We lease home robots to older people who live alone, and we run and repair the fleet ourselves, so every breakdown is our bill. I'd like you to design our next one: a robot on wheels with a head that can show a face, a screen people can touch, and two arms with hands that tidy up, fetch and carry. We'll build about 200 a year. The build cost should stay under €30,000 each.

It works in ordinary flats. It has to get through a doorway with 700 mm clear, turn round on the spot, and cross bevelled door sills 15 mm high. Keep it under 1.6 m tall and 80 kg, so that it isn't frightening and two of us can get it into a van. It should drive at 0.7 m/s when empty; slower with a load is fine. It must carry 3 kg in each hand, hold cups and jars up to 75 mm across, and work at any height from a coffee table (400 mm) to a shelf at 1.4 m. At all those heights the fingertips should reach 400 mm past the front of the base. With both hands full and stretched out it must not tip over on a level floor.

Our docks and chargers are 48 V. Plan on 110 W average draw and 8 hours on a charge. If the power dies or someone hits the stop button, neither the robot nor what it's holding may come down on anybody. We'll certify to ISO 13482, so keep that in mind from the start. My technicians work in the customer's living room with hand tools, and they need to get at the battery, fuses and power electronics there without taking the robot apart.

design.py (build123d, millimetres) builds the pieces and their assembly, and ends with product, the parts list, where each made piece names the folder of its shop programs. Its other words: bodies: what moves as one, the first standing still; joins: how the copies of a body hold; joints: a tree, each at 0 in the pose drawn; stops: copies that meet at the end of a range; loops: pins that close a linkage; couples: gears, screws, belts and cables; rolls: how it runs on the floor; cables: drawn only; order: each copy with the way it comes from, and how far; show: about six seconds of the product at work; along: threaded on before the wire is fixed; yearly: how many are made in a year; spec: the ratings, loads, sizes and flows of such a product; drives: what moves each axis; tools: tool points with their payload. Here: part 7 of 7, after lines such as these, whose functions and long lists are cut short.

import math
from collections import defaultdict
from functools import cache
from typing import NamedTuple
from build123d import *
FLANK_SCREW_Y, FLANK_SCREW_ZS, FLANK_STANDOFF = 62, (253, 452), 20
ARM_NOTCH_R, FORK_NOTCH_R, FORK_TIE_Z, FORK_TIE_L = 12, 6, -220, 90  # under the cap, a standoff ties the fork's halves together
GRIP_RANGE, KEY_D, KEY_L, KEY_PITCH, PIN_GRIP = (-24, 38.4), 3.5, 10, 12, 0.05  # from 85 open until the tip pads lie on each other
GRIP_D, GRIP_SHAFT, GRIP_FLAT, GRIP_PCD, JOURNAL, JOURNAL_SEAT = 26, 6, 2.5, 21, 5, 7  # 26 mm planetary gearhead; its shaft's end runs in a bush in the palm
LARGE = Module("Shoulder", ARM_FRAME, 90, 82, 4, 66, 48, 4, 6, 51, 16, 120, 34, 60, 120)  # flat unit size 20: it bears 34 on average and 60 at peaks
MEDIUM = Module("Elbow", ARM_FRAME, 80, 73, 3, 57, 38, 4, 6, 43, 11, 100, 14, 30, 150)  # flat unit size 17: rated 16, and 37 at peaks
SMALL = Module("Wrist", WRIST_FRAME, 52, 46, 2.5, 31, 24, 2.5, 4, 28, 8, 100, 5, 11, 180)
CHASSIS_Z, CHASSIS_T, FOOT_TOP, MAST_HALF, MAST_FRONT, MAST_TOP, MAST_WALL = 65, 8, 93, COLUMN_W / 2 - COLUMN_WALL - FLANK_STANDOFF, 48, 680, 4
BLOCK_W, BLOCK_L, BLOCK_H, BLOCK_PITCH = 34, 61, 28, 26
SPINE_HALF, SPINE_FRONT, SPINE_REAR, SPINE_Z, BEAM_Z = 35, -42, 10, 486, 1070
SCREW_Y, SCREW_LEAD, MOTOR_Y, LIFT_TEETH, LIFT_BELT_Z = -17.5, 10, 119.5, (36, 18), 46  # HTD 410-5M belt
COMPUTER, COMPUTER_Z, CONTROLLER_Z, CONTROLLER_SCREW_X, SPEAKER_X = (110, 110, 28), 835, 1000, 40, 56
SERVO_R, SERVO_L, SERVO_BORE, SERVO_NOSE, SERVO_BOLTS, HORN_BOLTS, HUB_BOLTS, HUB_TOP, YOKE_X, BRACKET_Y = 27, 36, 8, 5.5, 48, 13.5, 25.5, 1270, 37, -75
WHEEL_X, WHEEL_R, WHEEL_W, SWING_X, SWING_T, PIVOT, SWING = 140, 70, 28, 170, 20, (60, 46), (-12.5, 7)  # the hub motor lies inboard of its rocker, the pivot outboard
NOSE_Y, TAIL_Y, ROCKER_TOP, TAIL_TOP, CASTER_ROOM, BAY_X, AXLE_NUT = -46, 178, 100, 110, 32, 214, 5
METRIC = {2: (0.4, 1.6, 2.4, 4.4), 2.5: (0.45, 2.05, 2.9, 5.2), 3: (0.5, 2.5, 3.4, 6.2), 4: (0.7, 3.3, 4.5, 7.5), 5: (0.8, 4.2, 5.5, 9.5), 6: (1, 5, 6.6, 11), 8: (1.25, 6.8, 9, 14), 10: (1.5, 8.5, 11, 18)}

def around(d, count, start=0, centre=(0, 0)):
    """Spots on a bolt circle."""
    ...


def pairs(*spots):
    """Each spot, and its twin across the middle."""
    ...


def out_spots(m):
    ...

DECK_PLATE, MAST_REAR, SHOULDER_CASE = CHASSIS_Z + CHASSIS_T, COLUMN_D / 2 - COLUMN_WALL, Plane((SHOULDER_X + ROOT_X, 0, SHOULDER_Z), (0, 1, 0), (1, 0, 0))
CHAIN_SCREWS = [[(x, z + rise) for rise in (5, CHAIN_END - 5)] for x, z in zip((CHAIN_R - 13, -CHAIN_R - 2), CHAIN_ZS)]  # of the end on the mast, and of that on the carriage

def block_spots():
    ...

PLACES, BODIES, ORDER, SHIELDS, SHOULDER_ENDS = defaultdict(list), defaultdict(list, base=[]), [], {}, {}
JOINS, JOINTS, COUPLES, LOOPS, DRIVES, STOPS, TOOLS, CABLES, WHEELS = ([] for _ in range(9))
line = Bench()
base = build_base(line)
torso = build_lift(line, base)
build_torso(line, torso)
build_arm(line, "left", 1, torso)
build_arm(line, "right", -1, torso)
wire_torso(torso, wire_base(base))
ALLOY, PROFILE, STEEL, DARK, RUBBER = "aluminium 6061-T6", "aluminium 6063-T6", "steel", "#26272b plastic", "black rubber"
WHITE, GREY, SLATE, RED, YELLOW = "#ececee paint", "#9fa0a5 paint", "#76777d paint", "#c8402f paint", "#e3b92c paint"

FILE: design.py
def made(name, material, finish):
    return {"folder": name.lower().replace(" ", "_"), "material": material, "finish": finish}


def bought(name, finish, material, grams, threads=()):
    return {"bought": name, "finish": finish, "material": material, "grams": grams, **({"threads": threads} if threads else {})}


def thread(d, start, end, male=False, pitch=None):
    return {"male": male, "d": d, "pitch": pitch or METRIC[d][0], "from": list(start), "to": list(end)}


def inside(spots, d, z0, z1):
    return [thread(d, (*spot, z0), (*spot, z1)) for spot in spots]


def standoff_threads(d, length):
    return inside([(0, 0)], d, 0, 3 * d) + inside([(0, 0)], d, length, length - 3 * d)


def both(moves):
    return {f"{tag} {joint}": value for tag in ("left", "right") for joint, value in moves.items()}


product = {
    "name": "Wheeled home humanoid",
    "yearly": 200,
    "pieces": {
        "Chassis": made("Chassis", "mild steel S235", "black paint"),
        "Counterweight": made("Counterweight", "mild steel S235", "black paint"),
        "Pivot block": made("Pivot block", ALLOY, "aluminium"),
        "Wheel arm": made("Wheel arm", ALLOY, "aluminium"),
        "Power board": made("Power board", "FR4", "green plastic"),
        "Mast foot": made("Mast foot", ALLOY, "aluminium"),
        "Bearing retainer": made("Bearing retainer", "stainless steel 304", "steel"),
        "Mast": made("Mast", PROFILE, "aluminium"),
        "Nut plate": made("Nut plate", ALLOY, "aluminium"),
        "Spine": made("Spine", PROFILE, "aluminium"),
        "Carriage": made("Carriage", ALLOY, "aluminium"),
        "Mast cap": made("Mast cap", ALLOY, "aluminium"),
        "Belt guard": made("Belt guard", "PA12", "black paint"),
        "Skirt rear": made("Skirt rear", "PC-ABS", WHITE),
        "Skirt post": made("Skirt post", ALLOY, "aluminium"),
        "Wheel cover": made("Wheel cover", "PA12", SLATE),
        "Skirt front": made("Skirt front", "PC-ABS", WHITE),
        "Bumper": made("Bumper", "PC-ABS", GREY),
        "Deck": made("Deck", "PC-ABS", RED),
        "Column": made("Column", PROFILE, GREY),
        "Column groove": made("Column groove", "PC-ABS", SLATE),
        "Shoulder beam": made("Shoulder beam", ALLOY, "aluminium"),
        "Neck plate": made("Neck plate", ALLOY, "aluminium"),
        "Neck hub": made("Neck hub", ALLOY, "aluminium"),
        "Shoulder wall": made("Shoulder wall", ALLOY, "aluminium"),
        "Shoulder housing": made("Shoulder housing", ALLOY, "aluminium"),
        "Arm rotor shaft": made("Arm rotor shaft", "stainless steel 303", "steel"),
        "Arm end shield": made("Arm end shield", ALLOY, "aluminium"),
        "Arm cable tube": made("Arm cable tube", ALLOY, "aluminium"),
        "Arm driver board": made("Arm driver board", "FR4", "green plastic"),
        "Shoulder collar": made("Shoulder collar", "PA12", YELLOW),
        "Chest plate": made("Chest plate", "aluminium 5052-H32", "aluminium"),
        "Torso front": made("Torso front", "PC-ABS", WHITE),
        "Display gasket": made("Display gasket", "foam", RUBBER),
        "Camera pod": made("Camera pod", "PA12", YELLOW),
        "Flank strip": made("Flank strip", "PA12", SLATE),
        "Back plate": made("Back plate", "aluminium 5052-H32", "aluminium"),
        "Torso back": made("Torso back", "PC-ABS", WHITE),
        "Neck": made("Neck", "PA12", GREY),
        "Neck yoke": made("Neck yoke", "aluminium 5052-H32", "aluminium"),
        "Head bracket": made("Head bracket", "aluminium 5052-H32", "aluminium"),
        "Head front": made("Head front", "PC-ABS", WHITE),
        "Head back": made("Head back", "PC-ABS", WHITE),
        "Ear": made("Ear", "PA12", RED),
        "Shoulder root": made("Shoulder root", ALLOY, "aluminium"),
        "Shoulder ring": made("Shoulder ring", ALLOY, "aluminium"),
        "Shoulder idler": made("Shoulder idler", ALLOY, "aluminium"),
        "Shoulder shell": made("Shoulder shell", "PC-ABS", WHITE),
        "Shoulder shell mirrored": made("Shoulder shell mirrored", "PC-ABS", WHITE),
        "Arm plate front": made("Arm plate front", ALLOY, "aluminium"),
        "Twist ring": made("Twist ring", ALLOY, "aluminium"),
        "Arm plate rear": made("Arm plate rear", ALLOY, "aluminium"),
        "Elbow housing": made("Elbow housing", ALLOY, "aluminium"),
        "Fork head": made("Fork head", ALLOY, "aluminium"),
        "Fork cheek driven": made("Fork cheek driven", ALLOY, "aluminium"),
        "Forearm ring": made("Forearm ring", ALLOY, "aluminium"),
        "Wrist housing": made("Wrist housing", ALLOY, "aluminium"),
        "Wrist rotor shaft": made("Wrist rotor shaft", "stainless steel 303", "steel"),
        "Wrist end shield": made("Wrist end shield", ALLOY, "aluminium"),
        "Wrist cable tube": made("Wrist cable tube", ALLOY, "aluminium"),
        "Wrist driver board": made("Wrist driver board", "FR4", "green plastic"),
        "Belt plate": made("Belt plate", ALLOY, "aluminium"),
        "Wrist cross": made("Wrist cross", ALLOY, "aluminium"),
        "Wrist axle": made("Wrist axle", "stainless steel 303", "steel"),
        "Wrist shell front": made("Wrist shell front", "PA12", YELLOW),
        "Wrist shell rear": made("Wrist shell rear", "PA12", YELLOW),
        "Cable plate": made("Cable plate", ALLOY, "aluminium"),
        "Wrist pulley": made("Wrist pulley", ALLOY, "aluminium"),
        "Drive pulley": made("Drive pulley", ALLOY, "aluminium"),
        "Forearm shell front": made("Forearm shell front", "PC-ABS", GREY),
        "Forearm shell rear": made("Forearm shell rear", "PC-ABS", GREY),
        "Forearm cover": made("Forearm cover", "PC-ABS", WHITE),
        "Cheek cover": made("Cheek cover", "PC-ABS", WHITE),
        "Left hand plate": made("Left hand plate", ALLOY, "aluminium"),
        "Left palm": made("Left palm", "PA12", GREY),
        "Crank": made("Crank", "alloy steel 42CrMo4", "blackened steel"),
        "Fingers": made("Fingers", "PA12", GREY),
        "Fingertip": made("Fingertip", "PA12", GREY),
        "Tip pad": made("Tip pad", "silicone", "#c8402f rubber"),
        "Tip link": made("Tip link", "stainless spring steel 301", "steel"),
        "Finger link": made("Finger link", "stainless spring steel 301", "steel"),
        "Finger pad": made("Finger pad", "silicone", "#c8402f rubber"),
        "Finger cover": made("Finger cover", "PA12", WHITE),
        "Thumb": made("Thumb", "PA12", GREY),
        "Thumb link": made("Thumb link", "stainless spring steel 301", "steel"),
        "Thumb pad": made("Thumb pad", "silicone", "#c8402f rubber"),
        "Thumb cover": made("Thumb cover", "PA12", WHITE),
        "Left palm cover": made("Left palm cover", "PA12", WHITE),
        "Left palm back": made("Left palm back", "PA12", GREY),
        "Elbow bridge": made("Elbow bridge", ALLOY, "aluminium"),
        "Elbow ring": made("Elbow ring", ALLOY, "aluminium"),
        "Elbow idler": made("Elbow idler", ALLOY, "aluminium"),
        "Elbow shell outer": made("Elbow shell outer", "PC-ABS", GREY),
        "Elbow shell inner": made("Elbow shell inner", "PC-ABS", GREY),
        "Fork cheek idler": made("Fork cheek idler", ALLOY, "aluminium"),
        "Fork shell": made("Fork shell", "PC-ABS", GREY),
        "Fork cap": made("Fork cap", "PC-ABS", WHITE),
        "Upper arm shell": made("Upper arm shell", "PC-ABS", GREY),
        "Upper arm cover": made("Upper arm cover", "PC-ABS", WHITE),
        "Fork cover": made("Fork cover", "PC-ABS", WHITE),
        "Right hand plate": made("Right hand plate", ALLOY, "aluminium"),
        "Right palm": made("Right palm", "PA12", GREY),
        "Right palm cover": made("Right palm cover", "PA12", WHITE),
        "Right palm back": made("Right palm back", "PA12", GREY),
        "Caster stem": bought("swivel caster 50 mm with M10 stem", STEEL, "steel", 40, [thread(10, (0, 0, CHASSIS_Z), (0, 0, DECK_PLATE + 14), True)]),
        "Caster fork": bought("swivel caster 50 mm with M10 stem", "#3a3a3d plastic", "steel", 110),
        "Caster wheel": bought("swivel caster 50 mm with M10 stem", RUBBER, "rubber", 65),
        "Lock nut M10": {"bought": "ISO7040 M10"},
        "Axle nut": bought("thin lock nut M10 x 1 with locking insert", STEEL, "steel", 6, [thread(10, (0, 0, 0), (0, 0, AXLE_NUT), pitch=1)]),
        "Pivot bush": bought("flanged dry-running plain bush 10 x 12 x 10", "bronze", "bronze", 4),

        "Hub motor axle": bought("hub motor 140 mm, 48 V 100 W, 5 Nm, with 5 Nm power-off brake, encoder and tyre", STEEL, "steel", 1600, [thread(10, (0, 0, -SWING_T), (0, 0, -SWING_T - AXLE_NUT - 0.5), True, 1)]),
        "Hub motor wheel": bought("hub motor 140 mm, 48 V 100 W, 5 Nm, with 5 Nm power-off brake, encoder and tyre", RUBBER, "rubber", 1400),
        "Pivot screw": bought("shoulder screw ISO 7379 10 x 30, M8", STEEL, "steel", 33, [thread(8, (0, 0, 0), (0, 0, -13), True)]),
        "Rocker bolt": bought("solenoid bolt 10 mm, 12 stroke, spring-extended, 48 V 3 W holding, 1500 N in shear", DARK, "steel", 95),
        "Rocker bolt pin": bought("solenoid bolt 10 mm, 12 stroke, spring-extended, 48 V 3 W holding, 1500 N in shear", STEEL, "steel", 21),
        "Battery": bought("lithium battery pack 48 V 24 Ah, 13 x 7 cells 18650 of 3.5 Ah, with protection board, protected charge port and thermistor", "#2a4f9a plastic", "ABS", 7200),  # with an insulated steel plate of 1.6 kg beside the cells, for balance
        "Wheel driver": bought("two-channel hub motor servo driver 48 V 15 A, CAN, with brake outputs and a release input", DARK, "aluminium", 330),
        "Contactor": bought("safety contactor 48 V 50 A with mirror contact, coil 24 V 4 W", DARK, "PA6", 190),
        "Safety controller": bought("safety controller 24 V 2 W, PL d: two-channel stop input with cross-fault test, three inputs for 8k2 edges, two delayed contactor outputs with feedback, CAN", "#e3b92c plastic", "PA6", 130),
        "Brake release unit": bought("brake release unit, three isolated outputs 48 V 1 A, with standby lithium cell, protection board, thermistor and 24 V charger", DARK, "ABS", 140),
        "Braking chopper": bought("braking chopper with resistor, clamps at 57 V, 50 W, 600 W peak", "aluminium", "aluminium", 120),
        "Main fuse": bought("fuse holder with fuse 58 V 25 A", DARK, "PA6", 45),
        "Board spacer": bought("spacer 6 x 3.2 x 6", "brass", "brass", 1),
        "Lidar": bought("scanning lidar 12 V 3 W, RS-485", "black plastic", "PC", 170, inside(pairs((18, 0)), 4, 0, 8)),
        "Cliff sensor": bought("infrared cliff sensor 5 V, addressed on RS-485, two ports", DARK, "ABS", 6),
        "Bearing 3201 outer": bought("double-row angular contact ball bearing 3201-2RS", STEEL, "steel", 38),
        "Bearing 3201 inner": bought("double-row angular contact ball bearing 3201-2RS", STEEL, "steel", 20),
        "Mast grommet": bought("rubber grommet 12 x 4", RUBBER, "rubber", 0.6),
        "Energy chain": bought("energy chain 10.5 x 20 inside, radius 38, 550 long, with two end brackets and strain relief", DARK, "PA6", 85),
        "Energy chain end": bought("energy chain 10.5 x 20 inside, radius 38, 550 long, with two end brackets and strain relief", DARK, "PA6", 10, [thread(3, (x, SPINE_REAR + 8, z), (x, SPINE_REAR + 13, z)) for x, z in CHAIN_SCREWS[1]]),
        "Column standoff": bought("brass standoff M3 x 20 with stud", "brass", "brass", 4, [thread(3, (0, 0, 0), (0, 0, -6), True)] + inside([(0, 0)], 3, FLANK_STANDOFF, FLANK_STANDOFF - 9)),
        "Profile rail": bought("profile rail guide size 15, 560 long, with two blocks", STEEL, "steel", 810),
        "Rail block": bought("profile rail guide size 15, 560 long, with two blocks", STEEL, "steel", 180, [thread(4, (x, -BLOCK_H, z), (x, 5 - BLOCK_H, z)) for x, z in block_spots()]),
        "Limit switch": bought("inductive proximity sensor 5 V, NPN, 3 mm on aluminium", DARK, "ABS", 15),
        "Buffer": {"bought": "FOOT 10x3"},
        "Ball screw": bought("ball screw 16 x 10, 520 long, with flanged nut", STEEL, "steel", 740, [thread(12, (0, 0, LIFT_BELT_Z - 9), (0, 0, LIFT_BELT_Z + 1), True, 1)]),
        "Ball nut": bought("ball screw 16 x 10, 520 long, with flanged nut", STEEL, "steel", 220),
        "Lift servo": bought("servo motor 60 mm, 48 V 200 W, 0.64 Nm, with power-off brake, encoder, and driver with a release input and a dynamic brake of 3 ohm", DARK, "aluminium", 1430),
        "Lift servo shaft": bought("servo motor 60 mm, 48 V 200 W, 0.64 Nm, with power-off brake, encoder, and driver with a release input and a dynamic brake of 3 ohm", STEEL, "steel", 65),
        "Motor key": bought("parallel key DIN 6885 A 5 x 5 x 20", STEEL, "steel", 3.7),
        "Motor pulley": bought("toothed pulley HTD 5M, 18 teeth, keyed bore 14", "aluminium", "aluminium", 25, [thread(4, (-13, 0, 20), (-7, 0, 20))]),
        "Wide washer M5": bought("wide washer ISO 7093 M5", STEEL, "steel", 1.5),
        "Lock nut M5": {"bought": "ISO7040 M5"},
        "Nut M2.5": {"bought": "ISO4032 M2.5"},
        "Screw key": bought("parallel key DIN 6885 A 4 x 4 x 25", STEEL, "steel", 3),
        "Lift brake magnet": bought("power-off brake 56 mm, 48 V 6 W, 1.2 Nm, keyed bore 12", DARK, "steel", 125),
        "Lift brake disc": bought("power-off brake 56 mm, 48 V 6 W, 1.2 Nm, keyed bore 12", STEEL, "steel", 30),
        "Lift pulley": bought("toothed pulley HTD 5M, 36 teeth, keyed bore 12", "aluminium", "aluminium", 105),
        "Ball screw lock nut": bought("ball screw lock nut M12 x 1 with locking insert", STEEL, "steel", 11, [thread(12, (0, 0, 0), (0, 0, 7), pitch=1)]),
        "Lift belt": bought("toothed belt HTD 410-5M-15", RUBBER, "rubber", 25),
        "Deck grommet": bought("rubber grommet 8 x 3", RUBBER, "rubber", 1),
        "Charging contact": bought("charging contact 16 mm, 58 V 10 A", "brass", "brass", 20, [thread(16, (0, 0, 0), (0, 0, -10), True, 1)]),
        "Dock receiver": bought("infrared dock receiver 16 mm, 5 V, addressed on RS-485, two ports", "black plastic", "PC", 5, [thread(16, (0, 0, 0), (0, 0, -10), True, 1)]),
        "Panel nut M16": bought("panel nut M16 x 1", "brass", "brass", 3, [thread(16, (0, 0, 0), (0, 0, 3), pitch=1)]),
        "Power button": bought("push button 19 mm, momentary, 24 V 2 A", STEEL, "steel", 20, [thread(19, (0, 0, 0), (0, 0, -10), True, 1)]),
        "Release button": bought("push button 19 mm, hold to run, 24 V 2 A", STEEL, "steel", 20, [thread(19, (0, 0, 0), (0, 0, -10), True, 1)]),
        "Freewheel button": bought("push button 19 mm, latching, 24 V 2 A", STEEL, "steel", 20, [thread(19, (0, 0, 0), (0, 0, -10), True, 1)]),
        "Panel nut M19": bought("panel nut M19 x 1", "brass", "brass", 3, [thread(19, (0, 0, 0), (0, 0, 3), pitch=1)]),
        "Ultrasonic sensor": bought("ultrasonic range sensor 5 V, two transducers, addressed on RS-485, two ports", "black plastic", "ABS", 12),
        "Insert M3": {"bought": "INSERT M3x4"},
        "Bumper switch": bought("pressure-sensitive foam strip 34 x 8, cut to shape, 24 V, with 8k2 end resistor; switches at 15 N", "#9fa0a5 rubber", "foam", 35),
        "Bumper screw": bought("shoulder screw 4 x 12, M3", STEEL, "steel", 2, [thread(3, (0, 0, 0), (0, 0, -4), True)]),
        "Ball stud": bought("ball stud 5 mm with 2.9 x 9.5 thread-forming shank", STEEL, "steel", 1.2, [thread(2.9, (0, 0, 0), (0, 0, -9.5), True, -1.1)]),
        "Terminal block": bought("terminal block, 28 ways, 60 V 20 A", "#8a8d92 plastic", "PA6", 35),
        "Cable cleat": bought("cable clamp for four 4.5 mm cables", DARK, "PA6", 2),
        "Cable clip": bought("cable clamp for one 4 mm cable", DARK, "PA6", 1),
        "Neck servo": bought("geared hollow-shaft servo 54 mm, 48 V 20 W, 1.5 Nm, absolute encoder, CAN", DARK, "aluminium", 210, inside(around(SERVO_BOLTS, 4, 45), 3, 0, -7)),
        "Neck servo output": bought("geared hollow-shaft servo 54 mm, 48 V 20 W, 1.5 Nm, absolute encoder, CAN", STEEL, "steel", 35, inside(around(HORN_BOLTS, 3) + around(HORN_BOLTS + 4, 3, 60), 3, SERVO_NOSE, SERVO_NOSE - 7)),
        "Bearing 6805 outer": {"bought": "BEARING 6805"},
        "Bearing 6805 inner": {"bought": "BEARING 6805"},
        "Bearing 6802 outer": {"bought": "BEARING 6802"},
        "Bearing 6802 inner": {"bought": "BEARING 6802"},
        "Shoulder stator": bought("frameless servo motor 48 x 16 (23 over the windings), 48 V, 0.45 Nm", "copper", "steel", 115),
        "Shoulder rotor": bought("frameless servo motor 48 x 16 (23 over the windings), 48 V, 0.45 Nm", STEEL, "steel", 40),
        "Arm wave washer": bought("bearing preload wave washer 24 mm", STEEL, "spring steel", 0.5),
        "Arm lead bush": bought("silicone sleeve 3.9 x 4.5 x 4, for three leads of 1.7", RUBBER, "silicone", 0.1),
        "Arm shaft seal": bought("PTFE lip seal 10 x 12 x 3", "white plastic", "PTFE", 0.2),
        "Arm tube bush": bought("dry-running plain bush 10 x 12 x 3", DARK, "acetal", 0.1),
        "Arm board liner": bought("nylon snap bush 8 x 9 x 1.6", "white plastic", "PA6", 0.1),
        "Arm cable saddle": bought("bonded cable saddle with tie, for 3 to 4 mm", DARK, "PA6", 0.5),
        "Brake magnet": bought("power-off brake 44 mm, 48 V 4 W, 0.6 Nm", DARK, "steel", 55),
        "Brake disc": bought("power-off brake 44 mm, 48 V 4 W, 0.6 Nm", STEEL, "steel", 12),
        "Arm rotor encoder ring": bought("magnetic encoder ring, 15 mm bore, bonded NdFeB of 0.9 T, magnetised across", DARK, "NdFeB", 5),
        "Shoulder output bearing outer": bought("flat strain wave reducer unit size 20, 120:1, with sealed crossed roller bearing", STEEL, "steel", 145),
        "Shoulder output bearing inner": bought("flat strain wave reducer unit size 20, 120:1, with sealed crossed roller bearing", STEEL, "steel", 240, inside(out_spots(LARGE), LARGE.out_bolt, 0, 1 - LARGE.frame.ring)),
        "Shoulder circular spline": bought("flat strain wave reducer unit size 20, 120:1, with sealed crossed roller bearing", STEEL, "steel", 185),
        "Shoulder flexspline": bought("flat strain wave reducer unit size 20, 120:1, with sealed crossed roller bearing", STEEL, "steel", 19),
        "Shoulder wave generator": bought("flat strain wave reducer unit size 20, 120:1, with sealed crossed roller bearing", STEEL, "steel", 68),
        "Arm output encoder ring": bought("magnetic encoder ring, 9.5 mm bore, bonded NdFeB of 0.9 T, magnetised across", DARK, "NdFeB", 2),
        "Computer": bought("embedded computer module 12 V 40 W with heat sink and fan", DARK, "aluminium", 620, inside(pairs((48, -48), (48, 48)), 3, 0, 8)),
        "Chest display": bought("touch display 10.1 inch with cover glass, 12 V 6 W", "#1c2636 plastic", "glass", 420),
        "Depth camera": bought("stereo depth camera 5 V 2 W, USB", "#1b1b1f plastic", "aluminium", 75),
        "Motion controller": bought("motion controller 24 V 5 W, four CAN channels, with inertial unit and USB hub", DARK, "aluminium", 170, inside(pairs((CONTROLLER_SCREW_X, 0)), 3, 0, 8)),
        "Speaker": bought("boxed speaker 4 ohm 5 W", DARK, "ABS", 55, inside([(0, 0)], 3, 0, 8)),
        "Fan": bought("fan 50 mm 12 V 1.5 W", DARK, "PBT", 25),
        "Fan spacer": bought("spacer 6 x 3.2 x 18", "white plastic", "PA6", 0.4),
        "Hem felt": bought("self-adhesive felt strip 8 x 2.5, 120 long", "#3a3a3d plastic", "felt", 0.6),
        "Sensing edge": bought("miniature safety edge 6 x 5, made to length, 24 V, with 8k2 end resistor; switches at 10 N", "#ececee plastic", "TPE", 12),
        "Stop button": bought("emergency stop button 22 mm, two break contacts, 24 V 2 A", "#c0281e plastic", "PA6", 45, [thread(22, (0, 0, 0), (0, 0, -12), True, 1.5)]),
        "Panel nut M22": bought("panel nut M22 x 1.5", DARK, "PA6", 1, [thread(22, (0, 0, 0), (0, 0, 4), pitch=1.5)]),
        "Neck grommet": bought("rubber grommet 16 x 3", RUBBER, "rubber", 1),
        "Tilt bush": bought("flanged plain bush 8 x 10 x 3", DARK, "acetal", 0.5),
        "Microphone array": bought("microphone array 5 V, USB", "green plastic", "FR4", 12),
        "Face display": bought("display 6 inch with cover glass, 5 V 2 W", "#060607 plastic", "glass", 170),
        "Face camera": bought("camera module 8 mm, 5 V, USB", "#2b2d33 plastic", "glass", 3),
        "Tilt screw": bought("shoulder screw 8 x 6, M5", STEEL, "steel", 9, [thread(5, (0, 0, 0), (0, 0, -10), True)]),
        "Tilt spring": bought("disc spring DIN 2093 16 x 8.2 x 0.4", STEEL, "spring steel", 0.5),
        "Bearing 6803 outer": {"bought": "BEARING 6803"},
        "Bearing 6803 inner": {"bought": "BEARING 6803"},
        "Elbow stator": bought("frameless servo motor 48 x 11 (18 over the windings), 48 V, 0.25 Nm", "copper", "steel", 80),
        "Elbow rotor": bought("frameless servo motor 48 x 11 (18 over the windings), 48 V, 0.25 Nm", STEEL, "steel", 28),
        "Elbow output bearing outer": bought("flat strain wave reducer unit size 17, 100:1, with sealed crossed roller bearing", STEEL, "steel", 150),
        "Elbow output bearing inner": bought("flat strain wave reducer unit size 17, 100:1, with sealed crossed roller bearing", STEEL, "steel", 170, inside(out_spots(MEDIUM), MEDIUM.out_bolt, 0, 1 - MEDIUM.frame.ring)),
        "Elbow circular spline": bought("flat strain wave reducer unit size 17, 100:1, with sealed crossed roller bearing", STEEL, "steel", 150),
        "Elbow flexspline": bought("flat strain wave reducer unit size 17, 100:1, with sealed crossed roller bearing", STEEL, "steel", 15),
        "Elbow wave generator": bought("flat strain wave reducer unit size 17, 100:1, with sealed crossed roller bearing", STEEL, "steel", 45),
        "Bearing 6701 outer": bought("thin-section ball bearing 6701-2RS, 12 x 18 x 4", STEEL, "steel", 2),
        "Bearing 6701 inner": bought("thin-section ball bearing 6701-2RS, 12 x 18 x 4", STEEL, "steel", 1.1),
        "Wrist stator": bought("frameless servo motor 30 x 8 (14 over the windings), 48 V, 0.08 Nm", "copper", "steel", 24),
        "Wrist rotor": bought("frameless servo motor 30 x 8 (14 over the windings), 48 V, 0.08 Nm", STEEL, "steel", 8),
        "Wrist wave washer": bought("bearing preload wave washer 18 mm", STEEL, "spring steel", 0.5),
        "Wrist lead bush": bought("silicone sleeve 2.4 x 3 x 6, for three leads of 1.0", RUBBER, "silicone", 0.1),
        "Wrist shaft seal": bought("PTFE lip seal 8 x 10 x 3", "white plastic", "PTFE", 0.2),
        "Wrist tube bush": bought("dry-running plain bush 8 x 10 x 3", DARK, "acetal", 0.1),
        "Wrist board liner": bought("nylon snap bush 6 x 7 x 1.6", "white plastic", "PA6", 0.1),
        "Wrist cable saddle": bought("bonded cable saddle with tie, for 3 mm", DARK, "PA6", 0.3),
        "Axle liner": bought("nylon snap bush 6.6 x 8 x 3", "white plastic", "PA6", 0.1),
        "Wrist rotor encoder ring": bought("magnetic encoder ring, 12 mm bore, bonded NdFeB of 0.9 T, magnetised across", DARK, "NdFeB", 5),
        "Wrist output bearing outer": bought("strain wave reducer unit size 11, 100:1, with sealed crossed roller bearing", STEEL, "steel", 50),
        "Wrist output bearing inner": bought("strain wave reducer unit size 11, 100:1, with sealed crossed roller bearing", STEEL, "steel", 32, inside(out_spots(SMALL), SMALL.out_bolt, 0, 1 - SMALL.frame.ring)),
        "Wrist circular spline": bought("strain wave reducer unit size 11, 100:1, with sealed crossed roller bearing", STEEL, "steel", 55),
        "Wrist flexspline": bought("strain wave reducer unit size 11, 100:1, with sealed crossed roller bearing", STEEL, "steel", 6),
        "Wrist wave generator": bought("strain wave reducer unit size 11, 100:1, with sealed crossed roller bearing", STEEL, "steel", 12),
        "Wrist output encoder ring": bought("magnetic encoder ring, 7.5 mm bore, bonded NdFeB of 0.9 T, magnetised across", DARK, "NdFeB", 2),
        "Bearing F6801 outer": bought("flanged ball bearing F6801-2RS", STEEL, "steel", 4.5),
        "Bearing F6801 inner": bought("flanged ball bearing F6801-2RS", STEEL, "steel", 2.6),
        "Cable bush": bought("slit rubber cable bush 4.8 x 6 x 3", RUBBER, "rubber", 0.1),
        "Wrist belt": bought("toothed belt HTD 245-5M-10, high-torque grade with carbon cord", RUBBER, "rubber", 10),
        "Peg bush": bought("flanged rubber bush 2.7 x 4.7 x 5", RUBBER, "rubber", 0.1),
        "Fork standoff": bought("aluminium standoff M3 x 90", "aluminium", "aluminium", 5.5, standoff_threads(3, FORK_TIE_L)),
        "Gripper gearmotor": bought("gear motor 67 long, 4 Nm at 12 rpm: planetary gearhead 26 x 36, 231:1; flat brushless motor 32 x 17, 48 V 15 W, 23 mNm, with encoder; power-off brake 26 x 14; 6 mm shaft with two flats and a 5 mm journal", STEEL, "steel", 195, inside(around(GRIP_PCD, 4), 2.5, 0, -6)),
        "Gripper gearmotor shaft": bought("gear motor 67 long, 4 Nm at 12 rpm: planetary gearhead 26 x 36, 231:1; flat brushless motor 32 x 17, 48 V 15 W, 23 mNm, with encoder; power-off brake 26 x 14; 6 mm shaft with two flats and a 5 mm journal", STEEL, "steel", 6),
        "Gripper driver": bought("brushless servo driver module 22 x 18 x 5, 48 V 1 A, CAN, with brake output", "green plastic", "FR4", 5),
        "Knurled pin 2.5x12": bought("stainless pin 2.5 x 12, knurled at one end", STEEL, "stainless steel", 0.5),
        "Knurled pin 3x65": bought("stainless pin 3 x 65, knurled at one end", STEEL, "stainless steel", 3.6),
        "Knurled pin 3x10": bought("stainless pin 3 x 10, knurled at one end", STEEL, "stainless steel", 0.6),
        "Knurled pin 4x12": bought("stainless pin 4 x 12, knurled at one end", STEEL, "stainless steel", 1.2),
        "Knurled pin 5x80": bought("stainless pin 5 x 80, knurled at one end", STEEL, "stainless steel", 12.3),
        "Knurled pin 2.5x70": bought("stainless pin 2.5 x 70, knurled at one end", STEEL, "stainless steel", 2.7),
        "Knurled pin 4x20": bought("stainless pin 4 x 20, knurled at one end", STEEL, "stainless steel", 2),
        "Crank pin": bought("hardened clevis pin ISO 2341 A 4 x 10", STEEL, "steel", 1.2),
        "Journal bush": bought("plain bush 5 x 7 x 6", "bronze", "bronze", 0.8),
        "Button screw M3x6": {"bought": "ISO7380 M3x6"},
        "Button screw M3x8": {"bought": "ISO7380 M3x8"},
        "Button screw M4x10": {"bought": "ISO7380 M4x10"},
        "Cap screw M2x20": {"bought": "ISO4762 M2x20"},
        "Cap screw M2.5x8": {"bought": "ISO4762 M2.5x8"},
        "Cap screw M2.5x10": {"bought": "ISO4762 M2.5x10"},
        "Cap screw M2.5x14": {"bought": "ISO4762 M2.5x14"},
        "Cap screw M2.5x20": {"bought": "ISO4762 M2.5x20"},
        "Cap screw M2.5x25": {"bought": "ISO4762 M2.5x25"},
        "Cap screw M2.5x30": {"bought": "ISO4762 M2.5x30"},
        "Cap screw M3x8": {"bought": "ISO4762 M3x8"},
        "Cap screw M3x10": {"bought": "ISO4762 M3x10"},
        "Cap screw M3x12": {"bought": "ISO4762 M3x12"},
        "Cap screw M3x14": {"bought": "ISO4762 M3x14"},
        "Cap screw M3x16": {"bought": "ISO4762 M3x16"},
        "Cap screw M3x25": {"bought": "ISO4762 M3x25"},
        "Cap screw M4x10": {"bought": "ISO4762 M4x10"},
        "Cap screw M4x12": {"bought": "ISO4762 M4x12"},
        "Cap screw M4x14": {"bought": "ISO4762 M4x14"},
        "Cap screw M4x16": {"bought": "ISO4762 M4x16"},
        "Cap screw M4x25": {"bought": "ISO4762 M4x25"},
        "Cap screw M5x14": {"bought": "ISO4762 M5x14"},
        "Cap screw M5x16": {"bought": "ISO4762 M5x16"},
        "Cap screw M5x20": {"bought": "ISO4762 M5x20"},
        "Cap screw M5x25": {"bought": "ISO4762 M5x25"},
        "Cap screw M6x12": {"bought": "ISO4762 M6x12"},
        "Cap screw M6x20": {"bought": "ISO4762 M6x20"},
        "Cap screw M6x25": {"bought": "ISO4762 M6x25"},
        "Cap screw M8x20": {"bought": "ISO4762 M8x20"},
        "Cap screw M8x45": {"bought": "ISO4762 M8x45"},
        "Flat screw M3x8": {"bought": "ISO10642 M3x8"},
        "Flat screw M3x10": {"bought": "ISO10642 M3x10"},
        "Flat screw M3x12": {"bought": "ISO10642 M3x12"},
        "Flat screw M3x16": {"bought": "ISO10642 M3x16"},
        "Flat screw M4x12": {"bought": "ISO10642 M4x12"},
        "Flat screw M6x16": {"bought": "ISO10642 M6x16"},
        "Flat screw M8x20": {"bought": "ISO10642 M8x20"},
        "Pin 2.5x10": {"bought": "ISO2338 2.5x10"},
        "Pin 3x24": {"bought": "ISO2338 3x24"},
        "Pin 3x30": {"bought": "ISO2338 3x30"},
        "Pin 4x12": {"bought": "ISO2338 4x12"},
        "Pin 4x28": {"bought": "ISO2338 4x28"},
        "Set screw M2.5x4": {"bought": "ISO4026 M2.5x4"},
        "Set screw M4x6": {"bought": "ISO4026 M4x6"},
        "Tapping screw 2.9x9.5": {"bought": "TAPPING 2.9x9.5"},
        "Tapping screw 2.9x13": {"bought": "TAPPING 2.9x13"},
        "Tapping screw 2.9x16": {"bought": "TAPPING 2.9x16"},
        "Flat tapping screw 2.9x13": bought("countersunk thread-forming screw ISO 7050 2.9 x 13", STEEL, "steel", 0.5, [thread(2.9, (0, 0, -1.3), (0, 0, -13), True, -1.1)]),
    },
    "bodies": dict(BODIES),
    "joins": JOINS,  # screws in metal are set with medium threadlocker
    "joints": JOINTS,
    "couples": COUPLES,
    "loops": LOOPS,
    "stops": STOPS,
    "drives": DRIVES,
    # It stands on a slope of 17 degrees with the arms tucked, 13 with one load carried, 11 with two, and 10 with one hand loaded and stretched. Against tipping the margin is then 10, 5 and 3.4, and 1.5 with both loaded and stretched.
    # The controller works out the centre of mass from the joints, and keeps the base slow enough that an edge which stops the casters dead cannot throw it over: 0.8 m/s tucked and empty,
    # 0.5 with one load carried, 0.3 with two loads or an arm forward. Two full loads go beyond 450 from the shoulders only at rest, with the rocker bolts shot and the arms at a quarter of their speed.
    # It limits the pull of both hands together to what leaves a margin of 1.5. With the bolts shot it stands a push of 115 N on the chest.
    "tools": TOOLS,
    "rolls": {"along": [0, -1, 0], "wheels": WHEELS},
    # Rails. 48 V, 25 A: battery, main fuse, power board. 48 V motors, 20 A: through two contactors in series, after a relay has precharged the rail; the braking chopper clamps it.
    # From it, by fuses on the board: wheels (8 A), lift (6.3 A), each arm (6.3 A) and the neck servos (2 A).
    # 24 V, 1 A (motion controller; safety controller with both coils; the release unit's charger), 12 V, 4.8 A (computer with speakers, displays, lidar, fan) and 5 V, 0.5 A (range, cliff, dock and limit sensors): converters on the power board, each outlet fused.
    # Stop: each break contact of the button has its own pair, in a cable of its own, to the safety controller, which tests them for shorts and reads both contactors' mirror contacts. The drives ramp down for 0.5 s, then both contactors open,
    # and the brakes of wheels, lift, shoulders, elbows and grippers close. The bumper's switch and the hem's edges go to the same controller: base or lift stops, and backs off 30.
    # Release: the release unit has a cell of its own. Three buttons free the brakes of the arms (by a pair in each arm's cable and diodes on each arm board), the lift and the wheels, with the contactors open or the battery flat.
    # Without power, the lift servo's dynamic brake lies across its windings, so that a released torso sinks more slowly than it is driven.
    # Each arm joint: motor (5 A peak; 1.4 A at the wrist), brake and both encoder rings on its own driver board. A wrist board without power shorts its motor, so a loaded hand sinks at about 15 degrees a second.
    # Each encoder ring also pulls on the other's sensor; the board takes that out by a table from the joint's test run.
    # 48 V and CAN pass from board to board through the cable tubes, in fine-stranded torsion cores under a loose braid (4 mm, 6.5 A; 3 mm behind the elbow board's 3 A fuse). Saddles grip each length, so that it twists between them
    # and not at a socket. Each pair ends in a two-way plug that passes the tubes. Grippers: the yaw board's second port feeds the driver on the hand plate, and that the motor, its encoder and its brake. All that goes to the torso runs in the energy chain.
    # Hub motors, their brakes and encoders, and the rocker bolts beside the brakes: wheel driver. Lift motor, encoder and both lift brakes: the servo's own driver. Speakers and fan: computer. Cameras, displays, microphones: computer, by the controller's hub.
    # CAN is four lines from the motion controller, each terminated at both ends: left arm, right arm, neck, and base (power board, safety controller, lift, wheels). The lidar has a pair of its own to the computer.
    # Ultrasonic, cliff and dock sensors: one RS-485 line from the power board, each with its address. Limit switches, power button: power board. Charging contacts: the battery's charge port, which is dead until a charger answers.
    "cables": CABLES,
    "order": ORDER,
    "show": [
        {"move": {"roll": 250, "neck pan": 35, **both({"shoulder pitch": -45, "elbow": 45, "shoulder roll": 12})}, "seconds": 1.5},
        {"move": {"lift": -250, "neck pan": 0, "neck tilt": 28, **both({"shoulder pitch": -60, "elbow": 0, "shoulder roll": 0, "wrist pitch": 15, "grip": GRIP_RANGE[0]})}, "seconds": 1.5},
        {"move": both({"grip": GRIP_RANGE[1]}), "seconds": 0.6},
        {"move": {"lift": 0, "neck tilt": -8, **both({"shoulder pitch": -85, "elbow": 35, "shoulder roll": 20, "wrist pitch": -40}), "left forearm twist": 70, "right forearm twist": -70, "left arm twist": -25, "right arm twist": 25, "left wrist yaw": -20, "right wrist yaw": 20}, "seconds": 1.6},
        {"move": {"roll": 0, "neck tilt": 0, **both(dict.fromkeys(("shoulder pitch", "shoulder roll", "arm twist", "elbow", "forearm twist", "wrist pitch", "wrist yaw", "grip"), 0))}, "seconds": 1.5},
    ],
    "spec": {"size": [None, None, 1430], "grams": 62000, "volts": 48, "watts": 110, "run_hours": 8},
}
